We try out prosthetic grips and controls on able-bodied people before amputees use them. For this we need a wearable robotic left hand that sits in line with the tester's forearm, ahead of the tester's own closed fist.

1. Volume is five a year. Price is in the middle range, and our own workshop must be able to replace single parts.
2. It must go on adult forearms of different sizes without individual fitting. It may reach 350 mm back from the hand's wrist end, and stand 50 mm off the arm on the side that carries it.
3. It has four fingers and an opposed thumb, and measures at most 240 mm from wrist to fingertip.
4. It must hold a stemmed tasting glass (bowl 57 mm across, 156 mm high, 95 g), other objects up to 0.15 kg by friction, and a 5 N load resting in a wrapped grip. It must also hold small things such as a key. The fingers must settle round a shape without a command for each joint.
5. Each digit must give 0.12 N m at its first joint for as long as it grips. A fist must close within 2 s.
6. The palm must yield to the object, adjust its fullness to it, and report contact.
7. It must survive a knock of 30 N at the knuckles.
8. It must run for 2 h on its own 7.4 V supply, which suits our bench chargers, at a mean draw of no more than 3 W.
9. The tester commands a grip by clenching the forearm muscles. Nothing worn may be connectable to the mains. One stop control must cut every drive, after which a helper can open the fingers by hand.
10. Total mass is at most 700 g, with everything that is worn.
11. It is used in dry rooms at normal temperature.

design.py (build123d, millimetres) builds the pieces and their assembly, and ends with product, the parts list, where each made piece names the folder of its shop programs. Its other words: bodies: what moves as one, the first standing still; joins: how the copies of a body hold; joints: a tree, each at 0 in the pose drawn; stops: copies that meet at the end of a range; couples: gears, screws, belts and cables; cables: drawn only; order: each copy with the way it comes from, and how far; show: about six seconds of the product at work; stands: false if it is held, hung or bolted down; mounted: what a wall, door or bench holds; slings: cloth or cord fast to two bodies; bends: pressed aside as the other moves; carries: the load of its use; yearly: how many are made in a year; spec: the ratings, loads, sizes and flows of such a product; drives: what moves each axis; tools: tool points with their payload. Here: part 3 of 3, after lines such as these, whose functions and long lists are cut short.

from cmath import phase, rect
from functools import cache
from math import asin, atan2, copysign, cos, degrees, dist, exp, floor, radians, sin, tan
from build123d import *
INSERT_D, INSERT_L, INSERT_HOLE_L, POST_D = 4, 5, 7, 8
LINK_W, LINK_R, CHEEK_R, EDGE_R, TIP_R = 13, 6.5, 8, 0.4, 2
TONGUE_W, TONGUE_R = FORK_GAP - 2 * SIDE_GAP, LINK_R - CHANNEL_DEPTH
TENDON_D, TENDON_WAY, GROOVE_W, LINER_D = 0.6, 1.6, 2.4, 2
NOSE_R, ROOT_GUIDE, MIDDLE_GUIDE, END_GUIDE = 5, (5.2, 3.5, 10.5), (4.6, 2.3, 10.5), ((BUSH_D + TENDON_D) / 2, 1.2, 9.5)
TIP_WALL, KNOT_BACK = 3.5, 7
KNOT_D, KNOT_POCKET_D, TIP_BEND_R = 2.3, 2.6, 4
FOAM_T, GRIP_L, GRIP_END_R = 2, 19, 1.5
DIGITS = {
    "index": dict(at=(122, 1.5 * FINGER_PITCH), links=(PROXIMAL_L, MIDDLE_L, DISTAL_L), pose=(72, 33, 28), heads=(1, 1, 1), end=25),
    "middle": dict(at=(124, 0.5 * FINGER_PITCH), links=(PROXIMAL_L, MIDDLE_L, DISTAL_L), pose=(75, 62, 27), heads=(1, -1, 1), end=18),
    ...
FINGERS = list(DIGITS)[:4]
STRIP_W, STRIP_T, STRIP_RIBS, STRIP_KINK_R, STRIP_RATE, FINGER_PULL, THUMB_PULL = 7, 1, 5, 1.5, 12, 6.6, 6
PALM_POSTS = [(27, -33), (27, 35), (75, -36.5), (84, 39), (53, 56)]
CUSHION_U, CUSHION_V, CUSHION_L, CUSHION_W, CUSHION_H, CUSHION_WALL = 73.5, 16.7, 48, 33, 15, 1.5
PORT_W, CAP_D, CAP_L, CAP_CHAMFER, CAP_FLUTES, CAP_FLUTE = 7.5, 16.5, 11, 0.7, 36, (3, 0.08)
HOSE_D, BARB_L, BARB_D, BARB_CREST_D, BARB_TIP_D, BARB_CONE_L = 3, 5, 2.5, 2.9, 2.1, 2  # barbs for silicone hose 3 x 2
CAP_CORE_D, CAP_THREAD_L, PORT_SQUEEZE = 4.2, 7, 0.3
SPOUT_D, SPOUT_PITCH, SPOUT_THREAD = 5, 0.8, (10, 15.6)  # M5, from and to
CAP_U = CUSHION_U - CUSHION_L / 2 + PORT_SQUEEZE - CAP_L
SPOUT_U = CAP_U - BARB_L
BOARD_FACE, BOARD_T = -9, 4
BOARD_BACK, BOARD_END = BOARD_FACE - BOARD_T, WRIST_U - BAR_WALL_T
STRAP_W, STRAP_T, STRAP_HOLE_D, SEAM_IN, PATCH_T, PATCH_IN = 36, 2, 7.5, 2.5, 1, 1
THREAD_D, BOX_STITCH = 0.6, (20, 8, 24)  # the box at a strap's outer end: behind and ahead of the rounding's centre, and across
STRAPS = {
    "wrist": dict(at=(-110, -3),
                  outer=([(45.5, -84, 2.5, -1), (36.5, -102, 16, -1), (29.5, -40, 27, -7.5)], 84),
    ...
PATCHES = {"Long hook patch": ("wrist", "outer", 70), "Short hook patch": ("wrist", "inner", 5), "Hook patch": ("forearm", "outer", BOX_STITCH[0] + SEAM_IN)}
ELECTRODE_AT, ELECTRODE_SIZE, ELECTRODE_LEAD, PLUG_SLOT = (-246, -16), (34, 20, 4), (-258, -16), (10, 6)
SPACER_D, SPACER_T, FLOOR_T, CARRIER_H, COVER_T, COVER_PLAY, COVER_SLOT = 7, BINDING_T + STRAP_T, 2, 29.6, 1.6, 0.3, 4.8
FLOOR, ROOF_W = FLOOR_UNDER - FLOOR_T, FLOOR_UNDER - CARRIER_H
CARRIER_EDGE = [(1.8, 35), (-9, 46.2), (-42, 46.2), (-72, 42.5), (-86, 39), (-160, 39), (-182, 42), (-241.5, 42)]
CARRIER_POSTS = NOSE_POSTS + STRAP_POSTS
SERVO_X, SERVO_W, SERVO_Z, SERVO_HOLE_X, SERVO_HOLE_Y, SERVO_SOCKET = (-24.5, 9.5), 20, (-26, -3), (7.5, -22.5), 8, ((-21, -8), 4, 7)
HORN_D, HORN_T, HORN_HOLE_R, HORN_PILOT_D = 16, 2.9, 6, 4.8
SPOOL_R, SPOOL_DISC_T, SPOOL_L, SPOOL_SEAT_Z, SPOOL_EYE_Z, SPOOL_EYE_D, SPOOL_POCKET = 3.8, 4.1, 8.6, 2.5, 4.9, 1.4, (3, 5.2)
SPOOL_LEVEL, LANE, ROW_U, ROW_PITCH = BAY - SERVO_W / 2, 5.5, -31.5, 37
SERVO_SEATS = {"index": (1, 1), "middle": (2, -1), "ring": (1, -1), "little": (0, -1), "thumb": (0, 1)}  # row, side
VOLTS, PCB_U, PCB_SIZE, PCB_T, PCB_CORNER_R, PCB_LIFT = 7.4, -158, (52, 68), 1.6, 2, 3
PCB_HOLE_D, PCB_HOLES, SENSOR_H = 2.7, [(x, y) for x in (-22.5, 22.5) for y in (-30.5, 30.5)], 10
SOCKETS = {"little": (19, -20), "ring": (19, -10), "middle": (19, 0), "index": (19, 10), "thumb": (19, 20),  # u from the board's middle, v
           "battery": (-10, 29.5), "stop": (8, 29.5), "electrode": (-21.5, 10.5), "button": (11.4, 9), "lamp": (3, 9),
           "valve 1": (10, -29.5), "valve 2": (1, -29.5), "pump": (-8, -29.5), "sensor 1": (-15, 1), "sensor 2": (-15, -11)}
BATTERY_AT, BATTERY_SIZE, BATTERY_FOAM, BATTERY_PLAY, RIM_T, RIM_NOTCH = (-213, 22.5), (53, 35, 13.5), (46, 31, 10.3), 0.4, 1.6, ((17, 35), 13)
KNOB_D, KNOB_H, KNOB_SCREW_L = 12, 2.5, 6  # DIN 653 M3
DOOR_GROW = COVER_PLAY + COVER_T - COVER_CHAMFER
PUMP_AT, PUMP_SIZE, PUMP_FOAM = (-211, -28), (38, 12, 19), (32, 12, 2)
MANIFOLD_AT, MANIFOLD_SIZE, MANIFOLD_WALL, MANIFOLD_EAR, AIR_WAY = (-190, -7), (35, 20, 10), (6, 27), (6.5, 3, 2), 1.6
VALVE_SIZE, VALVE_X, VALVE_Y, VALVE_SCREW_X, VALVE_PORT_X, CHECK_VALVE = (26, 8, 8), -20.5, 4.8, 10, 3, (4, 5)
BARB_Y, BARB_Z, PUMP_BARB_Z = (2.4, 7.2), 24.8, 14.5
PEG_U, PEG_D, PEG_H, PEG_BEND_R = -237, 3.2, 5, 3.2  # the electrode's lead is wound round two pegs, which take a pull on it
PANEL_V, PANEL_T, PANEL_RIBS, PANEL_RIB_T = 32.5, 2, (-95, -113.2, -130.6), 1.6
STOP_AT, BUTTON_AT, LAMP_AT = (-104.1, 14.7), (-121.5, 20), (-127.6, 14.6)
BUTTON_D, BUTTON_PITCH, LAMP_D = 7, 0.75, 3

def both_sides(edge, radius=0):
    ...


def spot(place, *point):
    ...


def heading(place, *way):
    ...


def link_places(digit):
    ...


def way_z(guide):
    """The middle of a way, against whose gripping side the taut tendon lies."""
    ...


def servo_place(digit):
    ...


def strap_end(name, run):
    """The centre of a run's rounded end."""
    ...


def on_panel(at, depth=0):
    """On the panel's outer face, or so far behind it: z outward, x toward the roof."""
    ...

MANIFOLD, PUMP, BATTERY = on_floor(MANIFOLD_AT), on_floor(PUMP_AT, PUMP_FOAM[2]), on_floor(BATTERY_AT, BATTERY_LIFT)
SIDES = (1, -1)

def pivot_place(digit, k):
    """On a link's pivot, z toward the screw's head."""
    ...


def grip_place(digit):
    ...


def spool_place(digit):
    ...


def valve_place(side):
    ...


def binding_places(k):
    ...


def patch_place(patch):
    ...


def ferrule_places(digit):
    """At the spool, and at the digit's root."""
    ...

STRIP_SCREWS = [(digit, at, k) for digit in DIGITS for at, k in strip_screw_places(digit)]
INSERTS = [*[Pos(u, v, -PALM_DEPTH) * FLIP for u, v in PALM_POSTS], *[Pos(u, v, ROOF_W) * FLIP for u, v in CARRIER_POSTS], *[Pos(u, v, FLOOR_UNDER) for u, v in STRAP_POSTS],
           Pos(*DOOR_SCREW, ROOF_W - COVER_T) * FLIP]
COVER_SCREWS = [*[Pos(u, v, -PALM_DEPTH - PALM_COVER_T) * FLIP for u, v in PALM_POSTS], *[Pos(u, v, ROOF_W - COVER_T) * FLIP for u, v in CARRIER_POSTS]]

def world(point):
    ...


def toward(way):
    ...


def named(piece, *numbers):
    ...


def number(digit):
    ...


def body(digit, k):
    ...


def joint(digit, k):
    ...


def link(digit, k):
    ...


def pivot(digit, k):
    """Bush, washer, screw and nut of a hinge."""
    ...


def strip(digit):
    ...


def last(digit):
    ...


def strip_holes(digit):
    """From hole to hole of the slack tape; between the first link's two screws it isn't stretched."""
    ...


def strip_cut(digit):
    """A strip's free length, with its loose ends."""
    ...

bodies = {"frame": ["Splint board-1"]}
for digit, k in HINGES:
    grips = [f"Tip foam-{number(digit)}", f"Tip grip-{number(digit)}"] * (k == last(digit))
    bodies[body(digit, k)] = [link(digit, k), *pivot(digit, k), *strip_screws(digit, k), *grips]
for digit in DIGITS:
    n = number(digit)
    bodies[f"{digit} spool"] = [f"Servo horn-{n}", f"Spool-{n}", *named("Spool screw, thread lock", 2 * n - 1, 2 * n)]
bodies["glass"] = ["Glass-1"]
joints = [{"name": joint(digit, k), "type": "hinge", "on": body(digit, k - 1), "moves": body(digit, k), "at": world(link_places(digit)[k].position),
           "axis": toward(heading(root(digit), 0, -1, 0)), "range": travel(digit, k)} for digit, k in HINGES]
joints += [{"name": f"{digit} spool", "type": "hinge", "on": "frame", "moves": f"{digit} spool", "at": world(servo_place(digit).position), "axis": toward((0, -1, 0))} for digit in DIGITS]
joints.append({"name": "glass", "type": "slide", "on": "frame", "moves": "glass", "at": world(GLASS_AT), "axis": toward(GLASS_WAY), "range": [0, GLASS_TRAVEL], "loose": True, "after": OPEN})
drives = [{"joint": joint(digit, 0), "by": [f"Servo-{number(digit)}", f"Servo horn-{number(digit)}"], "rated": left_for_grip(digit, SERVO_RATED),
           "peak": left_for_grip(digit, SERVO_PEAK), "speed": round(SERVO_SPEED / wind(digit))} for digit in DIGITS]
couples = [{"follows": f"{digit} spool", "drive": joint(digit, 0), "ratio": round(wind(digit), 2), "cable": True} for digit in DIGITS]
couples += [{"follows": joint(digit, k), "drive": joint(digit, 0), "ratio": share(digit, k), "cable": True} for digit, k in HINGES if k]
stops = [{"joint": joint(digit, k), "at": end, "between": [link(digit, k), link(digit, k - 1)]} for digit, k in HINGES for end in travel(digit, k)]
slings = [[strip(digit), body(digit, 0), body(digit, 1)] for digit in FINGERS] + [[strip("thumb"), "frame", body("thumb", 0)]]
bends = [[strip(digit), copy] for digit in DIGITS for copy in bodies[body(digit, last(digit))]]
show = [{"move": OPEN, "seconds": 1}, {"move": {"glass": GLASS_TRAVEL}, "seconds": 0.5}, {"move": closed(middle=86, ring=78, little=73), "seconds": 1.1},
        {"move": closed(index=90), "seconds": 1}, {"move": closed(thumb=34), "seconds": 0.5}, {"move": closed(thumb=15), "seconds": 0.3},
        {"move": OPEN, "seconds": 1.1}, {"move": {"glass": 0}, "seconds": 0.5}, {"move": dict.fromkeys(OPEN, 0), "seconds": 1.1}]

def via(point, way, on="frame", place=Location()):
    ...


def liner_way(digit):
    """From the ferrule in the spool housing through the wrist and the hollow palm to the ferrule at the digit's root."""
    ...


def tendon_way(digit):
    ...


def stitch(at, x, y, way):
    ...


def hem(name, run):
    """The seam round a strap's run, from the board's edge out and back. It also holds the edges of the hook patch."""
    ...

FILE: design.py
def patch_seams(patch):
    """The four sides of the box on an outer patch, and a seam across a square end that the box doesn't hold."""
    (name, run, length), (behind, ahead, across), y = PATCHES[patch], BOX_STITCH, STRAP_W / 2 - SEAM_IN
    box = [corner[:2] for corner in both_sides([(ahead, across / 2), (-behind, across / 2)])] * (run == "outer")
    lines = list(zip(box, box[1:] + box[:1])) + [((SEAM_IN - length, -y), (SEAM_IN - length, y))] * (length - SEAM_IN != behind)
    return [[stitch(strap_end(name, run), *point, Vector(b) - Vector(a)) for point in (a, b)] for a, b in lines]


def tip_knot(digit):
    """The thumb's lies on its back, a finger's in a pocket."""
    x, on, at = DIGITS[digit]["links"][-1] - KNOT_BACK, body(digit, last(digit)), link_places(digit)[-1]
    if digit == "thumb":
        return [via((x + side, 0, -TONGUE_R - KNOT_D / 2), (1, 0, 0), on, at) for side in SIDES[::-1]]
    return [via((x, 0, z), (0, 0, -1), on, at) for z in (way_z(END_GUIDE) - TIP_BEND_R - 0.1, -TONGUE_R)]


def spool_knot(digit):
    return [via((0, 0, SPOOL_EYE_Z + side * KNOT_D / 2), (0, 0, 1), f"{digit} spool", spool_place(digit)) for side in SIDES[::-1]]


OVERHEAD, LEAD_LANES = ROOF_W + 2.5, {"index": 20, "middle": -25, "ring": -20, "little": -33, "thumb": 25}


def socket(name, rise=0):
    """A lead's end in its keyed socket on the board, or the point above it."""
    return via((PCB_U + SOCKETS[name][0], SOCKETS[name][1], FLOOR - PCB_LIFT - PCB_T - rise), (0, 0, 1))


def plugged(name):
    return [socket(name, 9), socket(name)]


def barb(y, z, out):
    """On the manifold's barb, leaving it or entering it."""
    return [via((x, y, z), (1 if out else -1, 0, 0), place=MANIFOLD) for x in (BARB_L, BARB_L + 2)[::1 if out else -1]]


def air_line(side):
    v, lane_v = side * CUSHION_V, side * 15
    return [via((CAP_U, v, PORT_W), (-1, 0, 0)), via((SPOUT_U - 1, v, PORT_W), (-1, 0, 0)), via((21, v, -1.5), (-1, 0, -1.8)), via((5.5, v, -18.5), (-1, 0, -1)),
            via((-14, lane_v, -38), (-1, 0, -1)), via((-25, lane_v, OVERHEAD), (-1, 0, 0)), via((-145, lane_v, OVERHEAD), (-1, 0, 0)), *barb(-side * BARB_Y[0], BARB_Z, False)]


def sensor_line(n, side):
    """It bends at a radius of 10 down on to the sensor's upright port."""
    return [barb(-side * BARB_Y[1], BARB_Z, True)[0], socket(f"sensor {n}", SENSOR_H), socket(f"sensor {n}", SENSOR_H - 4)]

def servo_lead(digit):
    (row, side), at, (along, depth, reach) = SERVO_SEATS[digit], servo_place(digit), SERVO_SOCKET
    top, z, v = -side * (SERVO_W - depth) / 2, SERVO_Z[0] + reach / 2, LEAD_LANES[digit]
    way = [via((along[1] - 1, top, z), (-1, -side, 0), place=at), via((along[0] + 2, top - side * 5, z + 4), (-1, 0, 0.8), place=at)]
    way += [via((u, v, OVERHEAD - 1.1), (-1, 0, 0)) for u in (ROW_U - row * ROW_PITCH - 38, -124) if row < 2]
    return way + [via((-135, (v + SOCKETS[digit][1]) / 2, OVERHEAD + 4 + row), (-0.3, 1 if SOCKETS[digit][1] > v else -1, 0.4)), *plugged(digit)]


def line(d, finish, way):
    return {"d": d, "finish": finish, "through": way}


def cores(d, colours, way):
    """A lead's cores, side by side along its way."""
    beside = lambda along: Vector(toward((1, 0.6, 0.8))).cross(Vector(along)).normalized()
    shifted = lambda k: [[on, [round(c, 3) for c in Vector(at) + beside(along) * d * (k - (len(colours) - 1) / 2)], along] for on, at, along in way]
    return [line(d, f"{colour} plastic", shifted(k)) for k, colour in enumerate(colours)]


def valve_lead(n, side):
    w = OVERHEAD + 4.4 + 2.4 * n
    return [via((-VALVE_SIZE[0] / 2, 0, VALVE_SIZE[2] / 2), (-1, 0, 0), place=valve_place(side)), via((-230, MANIFOLD_AT[1] + side * VALVE_Y - 5, FLOOR - 15), (0, -1, -0.3)),
            via((-222, -19.5, w), (1, 0, 0)), via((-197, -19.5, w), (1, 0, 0)), via((-179, -23, w - 4), (1, -0.2, 0)),
            via((PCB_U + SOCKETS[f"valve {n}"][0] - 7, -28, w - 4), (1, -0.2, 0)), *plugged(f"valve {n}")]


def round_the_pegs():
    bends = [(0, 0, (1, 0, 0)), (1, 1, (0, -1, 0)), (0, 2, (-1, 0, 0)), (-1, 3, (0, -1, 0)), (0, 4, (1, 0, 0))]
    return [via((PEG_U + x * PEG_BEND_R, ELECTRODE_LEAD[1] - k * PEG_BEND_R, FLOOR - 2), way) for x, k, way in bends]


def stop_wire(n, tag):
    """From one of the stop switch's two tags to its pins."""
    w, pins = FLOOR - STOP_AT[1] - tag, PCB_U + SOCKETS["stop"][0] + 5 * (n - 0.5)
    return [via((STOP_AT[0], PANEL_V - 16, w), (-1, 0, 0)), via((-124, 13, w), (-1, 0, 0)), via((-133, 14.5, w - 3 + 3 * n), (-1, 0.1, -0.3)),
            via((pins, 21, FLOOR - 21), (-0.3, 1, 0)), *[via((pins, SOCKETS["stop"][1], FLOOR - PCB_LIFT - PCB_T - rise), (0, 0, 1)) for rise in (9, 0)]]


def panel_lead(at, depth, name, *over):
    """From the back of a part in the panel, over the board to its socket."""
    start = on_panel(at, depth).position
    return [via(start, (0, -1, 0)), via(start + Vector(-5, -4, -1), (-1, 0, -0.3)), *[via(*point) for point in over], *plugged(name)]


# Supply: one rail VM, 7.4 V from the 2S pack through the 4 A fuse and the stop switch: 1.6 A at the servos' limit, 3.5 A if all five ran without it; from it 5 V, 30 mA for the logic.
#   Five bus servos (driver, current sense, encoder and thermometer inside): VM and the controller's one-wire bus, three cores each, crimped to keyed plugs, J1 to J5.
#   Pump (0.25 A) and two valves (0.1 A each): VM, low-side transistors Q1 to Q3 pulsed to 6 V, two cores each, J6 to J8. A valve is held at 3 V, and so stays cool.
#   Battery: plus, minus and thermistor, J9. Stop switch: J10; it cuts every drive, the valves vent, and the digits can be pulled open.
#   Each heavy lead to J9 and J10 is two wires of 24 AWG on two pins, drawn as one
#   The hand has no charging inlet, so no mains adapter can reach the wearer's electrode. The pack comes out by its door, and its one keyed plug goes from J9
#   into a bench charger for two cells (8.4 V, 0.7 A) that reads the thermistor; the pack's own board balances and guards the cells.
#   Muscle electrode: 5 V, three cores, analogue input, J11. Grip button: J12. Lamp: two cores, to the plug D2. Pressure sensors U3 and U4 stand on the board, each with an air line.
#   Plugs: JST XH for battery (5 pins) and stop switch (4), JST PH for what VM feeds, and the smaller JST ZH for electrode, button and lamp, so that none of these three fits a socket on VM.
#   The controller's program, which sets each servo's angle and current for the chosen grip, is loaded at J13, bare contacts on the board's underside, with the board taken out, and is no part of this design.
HOSE, PAIR = "black rubber hose", ("red", "black")
cables = [line(TENDON_D, "black cord", tendon_way(digit)) for digit in DIGITS]  # braided polyethylene
cables += [line(KNOT_D, "black cord", knot(digit)) for digit in DIGITS for knot in (tip_knot, spool_knot)]
cables += [line(LINER_D, "white plastic tube", liner_way(digit)) for digit in DIGITS]  # PA12, 2 x 1
cables += [line(HOSE_D, HOSE, air_line(side)) for side in SIDES]
cables += [line(HOSE_D, HOSE, sensor_line(n, side)) for n, side in enumerate(SIDES, 1)]
cables += [line(HOSE_D, HOSE, [via((PUMP_SIZE[0] / 2 + BARB_L, 0, PUMP_SIZE[2] - 5), (1, 0, 0), place=PUMP), via((PUMP_SIZE[0] / 2 + BARB_L + 2, 0, PUMP_SIZE[2] - 5), (1, 0, 0), place=PUMP),
                               via((-174.5, (PUMP_AT[1] + MANIFOLD_AT[1]) / 2, FLOOR - 15.2), (0, 1, 0.1)), barb(0, PUMP_BARB_Z, False)[1]])]
cables += [core for digit in DIGITS for core in cores(1, ("orange", "red", "brown"), servo_lead(digit))]
cables += [core for n, side in enumerate(SIDES, 1) for core in cores(1, PAIR, valve_lead(n, side))]
cables += cores(1, PAIR, [via((-PUMP_SIZE[0] / 2, 0, 10), (-1, 0, 0), place=PUMP), via((-236, -33, FLOOR - 14), (0, -1, -0.3)), via((-229, -38, FLOOR - 16), (1, 0, 0)),
                          via((-190, -38, FLOOR - 17), (1, 0, 0)), via((-173, -31, FLOOR - 20), (1, 0.2, 0)), *plugged("pump")])
cables += cores(1.6, ("red", "white", "black"), [via((BATTERY_SIZE[0] / 2, -7, 10), (1, 0, 0), place=BATTERY), via((-176, 29.5, FLOOR - 21.5), (1, 0, 0)), *plugged("battery")])
cables += [line(1.6, "red plastic", stop_wire(n, tag)) for n, tag in enumerate((-3.5, 3.5))]
cables += cores(0.8, PAIR, panel_lead(BUTTON_AT, PANEL_T + 14, "button", ((-141, 5.5, FLOOR - 21), (-1, 0, 0))))
cables += cores(0.8, PAIR, panel_lead(LAMP_AT, PANEL_T + 4, "lamp", ((-146, 24, FLOOR - 17.5), (-1, -0.5, -0.1)), ((-154, 15, FLOOR - 19), (-0.3, -1, 0))))
cables += cores(0.8, ("red", "white", "black"), [via((*ELECTRODE_LEAD, BOARD_FACE), (0, 0, -1)), via((*ELECTRODE_LEAD, BOARD_BACK), (0, 0, -1)), via((-250, ELECTRODE_LEAD[1], FLOOR - 2), (1, 0, 0)),
                                                 *round_the_pegs(), via((-227, -38, FLOOR - 2), (1, 0, 0)), via((-195, -38, FLOOR - 2), (1, 0, 0)), via((-187, -28, FLOOR - 2), (0, 1, 0)),
                                                 via((-187, -10, FLOOR - 2), (0, 1, 0)), via((-186, -2, FLOOR - 10), (0.3, 0.4, -1)), via((-181, 5, FLOOR - 18), (0.4, 0.8, -0.2)), *plugged("electrode")])
cables += [line(THREAD_D, "#5f8fe0 thread", hem(name, run)) for name in STRAPS for run in ("outer", "inner")]  # sewn, in polyester
cables += [line(THREAD_D, "#1238b0 thread", seam) for patch in PATCHES for seam in patch_seams(patch)]

# Air: a valve that is on joins its cushion to its check valve, which holds it by itself with the pump off; a valve that is off vents it.
# The cushion that needs more is filled first, and a short venting trims either. A cushion swells, but is drawn at rest
flows = [{"of": "air", "bar": 0.3, "bore": 1, "in": world(spot(MANIFOLD, BARB_L - 1, 0, PUMP_BARB_Z)), "out": world(spot(MANIFOLD, VALVE_X - VALVE_PORT_X, VALVE_Y, MANIFOLD_SIZE[2] - 1))}]
flows += [{"of": "air", "bar": 0.3, "bore": 1, "in": world((SPOUT_U + 1, side * CUSHION_V, PORT_W)), "out": world((CUSHION_U, side * CUSHION_V, PORT_W))} for side in SIDES]


# ---------------------------------------------------------------- order of assembly

def put(names, way=None, far=30, place=Location(), **more):
    names = [names] if isinstance(names, str) else list(names)
    return {"put": names, **({"from": toward(heading(place, *way)), "travel": far} if way else {}), **more}


def moves(*steps):
    return [[round(c * Vector(step).length, 2) for c in toward(step)] for step in steps]


FRONT, BACK = (0, 0, 1), (0, 0, -1)
DOOR_SWING = {"at": world((CARRIER_EDGE[-1][0] - DOOR_GROW, 0, ROOF_W - COVER_T)), "axis": toward((0, 1, 0)), "angle": 20}  # it is hooked in, and swung shut about its rear edge
GLASS_PATH = [(2, 6, 1), (3.5, 6, 9), (-6.5, 9, 0), (-1, 14, 3), (8, 2, 1), (16, -7, 21), (0, 0, 75)]  # its stem passes between thumb and index finger


def root_steps(digit):
    return [put(link(digit, -1)), put(f"Liner ferrule-{2 * number(digit)}", FRONT, 8, ferrule_places(digit)[1])]


def digit_steps(digit):
    steps, n = [], number(digit)
    for k, at in enumerate(link_places(digit)):
        (bush, washer, screw, nut), head = pivot(digit, k), pivot_place(digit, k)
        steps += [put(bush, FRONT, 12, head), put(link(digit, k), (1, 0, 0), 20, at), put(washer, FRONT, 5, head), put(screw, FRONT, 24, head), put(nut, BACK, 10, head)]
    return steps + [put(f"Tip foam-{n}", FRONT, 5, at), put(f"Tip grip-{n}", FRONT, 5, at)]


def strip_steps(digit):
    screws = [put(f"Strip screw-{n}", FRONT, 7, at) for n, (owner, at, _) in enumerate(STRIP_SCREWS, 1) if owner == digit]
    return [put(strip(digit), in_place="wound"), *screws]  # it is stretched from screw to screw


def strap_steps(name):
    patches = [put(f"{patch}-1", (1, 0, 0), 60 + length, patch_place(patch)) for patch, (owner, _, length) in PATCHES.items() if owner == name]
    return [{"group": f"{name} strap", "steps": [put(f"{name.capitalize()} strap-1"), *patches]}, put(f"@{name} strap", in_place="wound")]


def pair(piece, n):
    return named(piece, 2 * n - 1, 2 * n)


def finger_steps(digit):
    return [{"group": digit, "steps": root_steps(digit) + digit_steps(digit) + strip_steps(digit)}, put(f"@{digit}", (1, 0, 0), 50), put(pair("Block screw", number(digit)), BACK)]


def servo_steps(digit):
    n, at = number(digit), servo_place(digit)
    unit = [put([f"Servo-{n}", f"Servo horn-{n}"]), put(f"Spool-{n}", FRONT, 10, at), put(pair("Spool screw, thread lock", n), FRONT, 14, at),
            put(f"Spool housing-{n}", FRONT, 14, at), put(pair("Long servo screw", n) + pair("Short servo screw", n), FRONT, 20, at),
            put(f"Liner ferrule-{2 * n - 1}", FRONT, 8, ferrule_places(digit)[0])]
    return [{"group": f"{digit} drive", "steps": unit}, put(f"@{digit} drive", BACK), put(pair("Medium tapping screw", n), BACK)]


def cushion_steps(n):
    """The spout is held by its hexagon through the skin's opening while the cap is tightened; then the lip is stretched over the plate."""
    steps = [put(f"Cushion skin-{n}"), put(f"Spout-{n}", path=moves((20, 0, 0), (0, 0, -20))), put(f"Cap-{n}", (-1, 0, 0), 20), put(f"Cushion plate-{n}", BACK, 12)]
    return [{"group": f"cushion {n}", "steps": steps}, put(f"@cushion {n}", FRONT), put(pair("Medium tapping screw", len(DIGITS) + n), BACK)]


# Liners, tendons, hoses and leads are threaded and plugged before the two covers go on. A tendon is drawn in from its fingertip on a nylon leader,
# and knotted in its spool with that drive's two foot screws out. The carrier comes off by four screws that stay in reach, and so frees the straps.
palm_inserts, roof_inserts = range(1, len(PALM_POSTS) + 1), range(len(PALM_POSTS) + 1, len(PALM_POSTS) + len(CARRIER_POSTS) + 1)
OUTWARD, INWARD = (0, 1, 0), (0, -1, 0)
hand_steps = [put("Palm-1"), put(named("Insert", *palm_inserts), BACK, 10), put("Palm mat-1", FRONT, 10), put("Heel pad-1", (0, -1, 0), 10), *cushion_steps(1), *cushion_steps(2),
              {"group": "thumb root", "steps": root_steps("thumb")}, put("@thumb root", FRONT), put(named("Pan screw", 1, 2), FRONT), put(named("Nut, thread lock", 1, 2), BACK),
              *digit_steps("thumb"), *strip_steps("thumb"),
              *[step for finger in FINGERS for step in finger_steps(finger)], put(named("Nut, thread lock", 3, 4), BACK, 10)]
carrier_steps = [put("Carrier-1"), put(named("Insert", *roof_inserts), BACK, 10), put(named("Insert", len(INSERTS) - 2, len(INSERTS) - 1), FRONT, 10),
                 put("Lamp-1", INWARD, 8), put("Grip button-1", INWARD, 12), put("Button nut-1", OUTWARD), put("Stop switch-1", OUTWARD),
                 *[step for digit in ("middle", "index", "ring", "little", "thumb") for step in servo_steps(digit)],
                 put("Controller board-1", BACK), put(named("Short tapping screw", 1, 2, 3, 4), BACK), put("Manifold-1", BACK), put(named("Short tapping screw", 5, 6), BACK),
                 put(named("Check valve", 1, 2), BACK), put(named("Valve", 1, 2), BACK), put(named("Long tapping screw", 1, 2, 3, 4), BACK), put("Pump foam-1", BACK), put("Pump-1", BACK)]
BINDINGS = ["Binding at wrist", "Binding at fist", "Binding at waist", "Binding at forearm", "Binding at elbow"]
order = [put("Splint board-1"), *[put(f"{name}-{n}", (0, -1, 0), 20, at) for k, name in enumerate(BINDINGS) for n, at in enumerate(binding_places(k), 1)],
         put("Muscle electrode-1", FRONT, 8), put("Wrist plate-1", BACK), put(named("Plate screw", 1, 2), FRONT, 14), put("Wrist bar-1", (1, 0, 0)), put(named("Bar screw", 1, 2), FRONT),
         put(named("Wrist angle", 1, 2), (1, 0, 0)), put(named("Nut, thread lock", 5, 6), BACK, 12), put(named("Button screw", 3, 4), (1, 0, 0), 20),
         *strap_steps("wrist"), *strap_steps("forearm"), put(named("Spacer", 1, 2), BACK, 10),
         {"group": "carrier", "steps": carrier_steps}, put("@carrier", BACK), put(named("Button screw", len(COVER_SCREWS) + 5, len(COVER_SCREWS) + 6), BACK), put(named("Carrier screw", 1, 2), FRONT, 14),
         {"group": "hand", "steps": hand_steps}, put("@hand", (1, 0, 0)), *[put(f"Button screw-{n}", (0, side, 0), 15) for n, side in enumerate(SIDES, 1)],
         put("Wrist tab-1", FRONT), put(["Tab screw-1", "Pan screw-3"], FRONT), put("Nut, thread lock-7", BACK),
         put("Palm cover-1", BACK), put(named("Button screw", *[n + 4 for n in palm_inserts]), BACK),
         {"group": "cover", "steps": [put("Drive cover-1"), put(f"Insert-{len(INSERTS)}", BACK, 10)]}, put("@cover", BACK, 40), put(named("Button screw", *[n + 4 for n in roof_inserts]), BACK),
         put("Battery foam-1", BACK, 40), put("Battery-1", BACK), {"group": "door", "steps": [put("Battery door-1"), put("Battery foam-2", FRONT)]},
         put("@door", (1, 0, -1), 20, turn=DOOR_SWING), put("Door screw-1", BACK, 10), put("Glass-1", path=moves(*GLASS_PATH))]


def made(name, material, finish, **more):
    return {name: {"folder": name.lower().replace(" ", "_"), "material": material, "finish": finish, **more}}


WHITE, BLACK, BLUE, CLOUDY = "#f2f0e6 plastic", "#18181a plastic", "#1546d2 fabric", "#c9cbcb plastic"
SERVO = "metal-gear bus servo 20 x 34 x 26 with current control, multi-turn magnetic encoder and disc horn, 7.4 V, 0.6 N m at stall, 43 rpm"
PRINTED_WHITE = ["Palm", "Palm cover", "Knuckle block", "Finger proximal", "Finger proximal short", "Finger middle", "Finger distal", "Thumb base", "Thumb proximal", "Thumb distal", "Spool", "Spool housing"]
FASTENERS = {"Strip screw": "TAPPING 1.7x5", "Block screw": "TAPPING 2.2x16", "Long tapping screw": "TAPPING 2.2x13", "Medium tapping screw": "TAPPING 2.2x9.5", "Short tapping screw": "TAPPING 2.2x6.5",
             "Long servo screw": "TAPPING 2x16", "Short servo screw": "TAPPING 2x8", "Spool screw, thread lock": "ISO7045 M2x5",
             "Pivot screw": "ISO7045 M3x16", "Long pivot screw": "ISO7045 M3x20", "Pan screw": "ISO7045 M3x10", "Bar screw": "ISO7045 M3x12",
             "Carrier screw": "ISO10642 M3x12", "Plate screw": "ISO10642 M3x6", "Button screw": "ISO7380 M3x8", "Pivot washer": "ISO7089 M3",
             "Pivot nut, thread lock": "ISO4032 M3", "Nut, thread lock": "ISO4032 M3"}
panel_nut = lambda d, pitch: {"bought": f"panel nut M{d} x {pitch}", "material": "brass C360", "finish": "nickel", "grams": 0.5, "threads": [{"male": False, "d": d, "pitch": pitch, "from": [0, 0, 0], "to": [0, 0, 2]}]}
elastic = lambda digit: f"woven elastic tape {STRIP_W} x {STRIP_T}, {STRIP_RATE} N at twice its length, cut {strip_cut(digit)} long, holes {' + '.join(f'{x:g}' for x in strip_holes(digit))} apart"
pieces = {
    **made("Splint board", "MDF", "#8f7548 MDF"),
    **{name: piece for binding in BINDINGS for name, piece in made(binding, "fabric", "#121212 fabric").items()},
    **made("Wrist strap", "fabric", BLUE), **made("Forearm strap", "fabric", BLUE), **{name: piece for patch in PATCHES for name, piece in made(patch, "fabric", "#3c3c3c fabric").items()},
    **{name: piece for white in PRINTED_WHITE for name, piece in made(white, "PLA", WHITE).items()},
    **made("Wrist bar", "PLA", BLACK), **made("Wrist tab", "PLA", BLACK), **made("Carrier", "PLA", BLACK), **made("Drive cover", "PLA", BLACK), **made("Battery door", "PLA", BLACK),
    **made("Wrist angle", "stainless steel 304", "stainless steel"), **made("Wrist plate", "aluminium 6061-T6", "aluminium"),
    **made("Pivot bush", "aluminium 6061-T6", "aluminium"), **made("Liner ferrule", "brass C360", "brass"),
    **made("Palm mat", "rubber", "black rubber"), **made("Heel pad", "rubber", "black rubber"), **made("Tip grip", "rubber", "black rubber"), **made("Tip foam", "foam", "#55554f foam"),
    **made("Cushion skin", "silicone", CLOUDY), **made("Cushion plate", "resin", "clear"),
    **made("Spout", "acetal (POM)", WHITE, threads=[{"male": True, "d": SPOUT_D, "pitch": SPOUT_PITCH, "from": [0, 0, -SPOUT_THREAD[0]], "to": [0, 0, -SPOUT_THREAD[1]]}]),
    **made("Cap", "acetal (POM)", "#c8201a plastic", threads=[{"male": False, "d": SPOUT_D, "pitch": SPOUT_PITCH, "from": [0, 0, CAP_L], "to": [0, 0, CAP_L - CAP_THREAD_L]}]),
    **made("Manifold", "resin", "grey plastic"), **made("Battery foam", "foam", "#55554f foam"), **made("Pump foam", "foam", "#55554f foam"), **made("Controller board", "FR4", "green plastic"),
    **{strip(digit)[:-2]: {"bought": elastic(digit), "material": "rubber", "finish": "#161616 rubber", "flexible": True, "grams": 0.6} for digit in DIGITS},  # sold by the metre; the maker cuts and pierces it
    "Servo": {"bought": SERVO, "finish": "#2b2b30 plastic", "grams": 21},
    "Servo horn": {"bought": SERVO, "finish": "aluminium", "grams": 2, "threads": [{"male": False, "d": 2, "pitch": 0.4, "from": [0, y, 0], "to": [0, y, -HORN_T]} for y in (HORN_HOLE_R, -HORN_HOLE_R)]},
    "Valve": {"bought": "miniature 3/2 solenoid air valve, base-mounted with gasket, 6 V 0.6 W", "finish": "#d8d8d0 plastic", "grams": 5},
    "Check valve": {"bought": f"cartridge check valve {CHECK_VALVE[0]} x {CHECK_VALVE[1]} with silicone duckbill, opens at 1 kPa", "finish": "white plastic", "grams": 0.1},
    "Pump": {"bought": "miniature diaphragm air pump with suppression capacitor, 6 V 1.5 W, 40 kPa", "finish": "steel", "grams": 15},
    "Battery": {"bought": "lithium polymer battery 2S 7.4 V 1.1 Ah with protection and balancing board and thermistor", "finish": "#2a5aa8 plastic", "grams": 49},
    "Muscle electrode": {"bought": "dry EMG muscle sensor module, 5 V, analogue output", "finish": "#303030 plastic", "grams": 5},
    "Stop switch": {"bought": "SWITCH rocker", "finish": "red plastic"},
    "Grip button": {"bought": "panel push button M7, momentary, 1 A", "finish": "black plastic", "grams": 2, "threads": [{"male": True, "d": BUTTON_D, "pitch": BUTTON_PITCH, "from": [0, 0, 6], "to": [0, 0, 0]}]},
    "Button nut": panel_nut(BUTTON_D, BUTTON_PITCH),
    "Door screw": {"bought": f"knurled thumb screw DIN 653 M3x{KNOB_SCREW_L}", "finish": "blackened steel", "grams": 2.4, "threads": [{"male": True, "d": 3, "pitch": 0.5, "from": [0, 0, -1], "to": [0, 0, -KNOB_SCREW_L]}]},
    "Lamp": {"bought": "LED 3", "finish": "green plastic"},
    "Insert": {"bought": f"INSERT M3x{INSERT_L}"},
    "Spacer": {"bought": f"nylon spacer 3.2 x {SPACER_D} x {SPACER_T}", "material": "PA6", "finish": "white plastic", "grams": 0.1},
    "Tab screw": {"bought": "cross-recessed countersunk screw ISO 7046 M3x14", "finish": "zinc steel", "grams": 0.7, "threads": [{"male": True, "d": 3, "pitch": 0.5, "from": [0, 0, -2], "to": [0, 0, -14]}]},
    **{name: {"bought": standard, "finish": "zinc steel"} for name, standard in FASTENERS.items()},
    "Glass": {"bought": "stemmed tasting glass 57 x 156", "material": "glass", "finish": "clear", "grams": 95, "prop": True},
}

joins = [[f"{name}-{n}", "Splint board-1", "glue"] for k, name in enumerate(BINDINGS) for n in range(1, len(binding_places(k)) + 1)]
joins += [[f"{patch}-1", f"{name.capitalize()} strap-1", "sew"] for patch, (name, *_) in PATCHES.items()]
joins += [[ferrule, seat, "glue"] for digit in DIGITS for ferrule, seat in zip(pair("Liner ferrule", number(digit)), (f"Spool housing-{number(digit)}", link(digit, -1)))]
joins += [glued for digit in DIGITS for glued in ([f"Tip foam-{number(digit)}", link(digit, last(digit)), "glue"], [f"Tip grip-{number(digit)}", f"Tip foam-{number(digit)}", "glue"])]
joins += [[f"Check valve-{n}", "Manifold-1", "glue"] for n in (1, 2)]
joins += [[f"Insert-{n}", "Palm-1" if n in palm_inserts else "Carrier-1" if n < len(INSERTS) else "Drive cover-1", "press"] for n in range(1, len(INSERTS) + 1)]  # knurled, and melted in
joins += [["Palm mat-1", "Palm-1", "glue"], ["Heel pad-1", "Palm-1", "glue"], ["Muscle electrode-1", "Splint board-1", "glue"], ["Pump foam-1", "Carrier-1", "glue"], ["Pump-1", "Pump foam-1", "glue"],
          ["Battery foam-1", "Carrier-1", "glue"], ["Battery foam-2", "Battery door-1", "glue"], ["Stop switch-1", "Carrier-1", "snap"], ["Lamp-1", "Carrier-1", "glue"]]

product = {
    "name": "Wearable prosthetic robotic hand",
    "yearly": 5,
    "pieces": pieces,
    "bodies": bodies,
    "joins": joins,
    "joints": joints,
    "drives": drives,
    "couples": couples,
    "stops": stops,
    "slings": slings,
    "bends": bends,
    "tools": [{"on": "Tip grip-1", "at": world(spot(grip_place("index"), 0, 0, FOAM_T + LINK_W / 2)), "payload_kg": 0.15}],
    "cables": cables,
    "order": order,
    "show": show,
    "stands": False,
    "mounted": ["Splint board-1"],  # it is worn: the straps hold the board to a forearm
    "carries": [{"on": ["Palm-1"], "newtons": 5}],  # 0.5 kg in a wrapped grip
    "spec": {"grams": 700,
             # The mean draw with all five digits at their rating two thirds of the time: windings 1.2 W, six moves a minute 0.5, servos idle 0.6, air 0.4, logic 0.2; four fifths of the pack give 2.2 h
             "volts": VOLTS, "watts": 3, "run_hours": 2, "flows": flows,
             "loads": [{"joint": joint(digit, 0), "newton_metres": 0.12} for digit in ("index", "thumb")]},  # about 29 N in the tendon
}
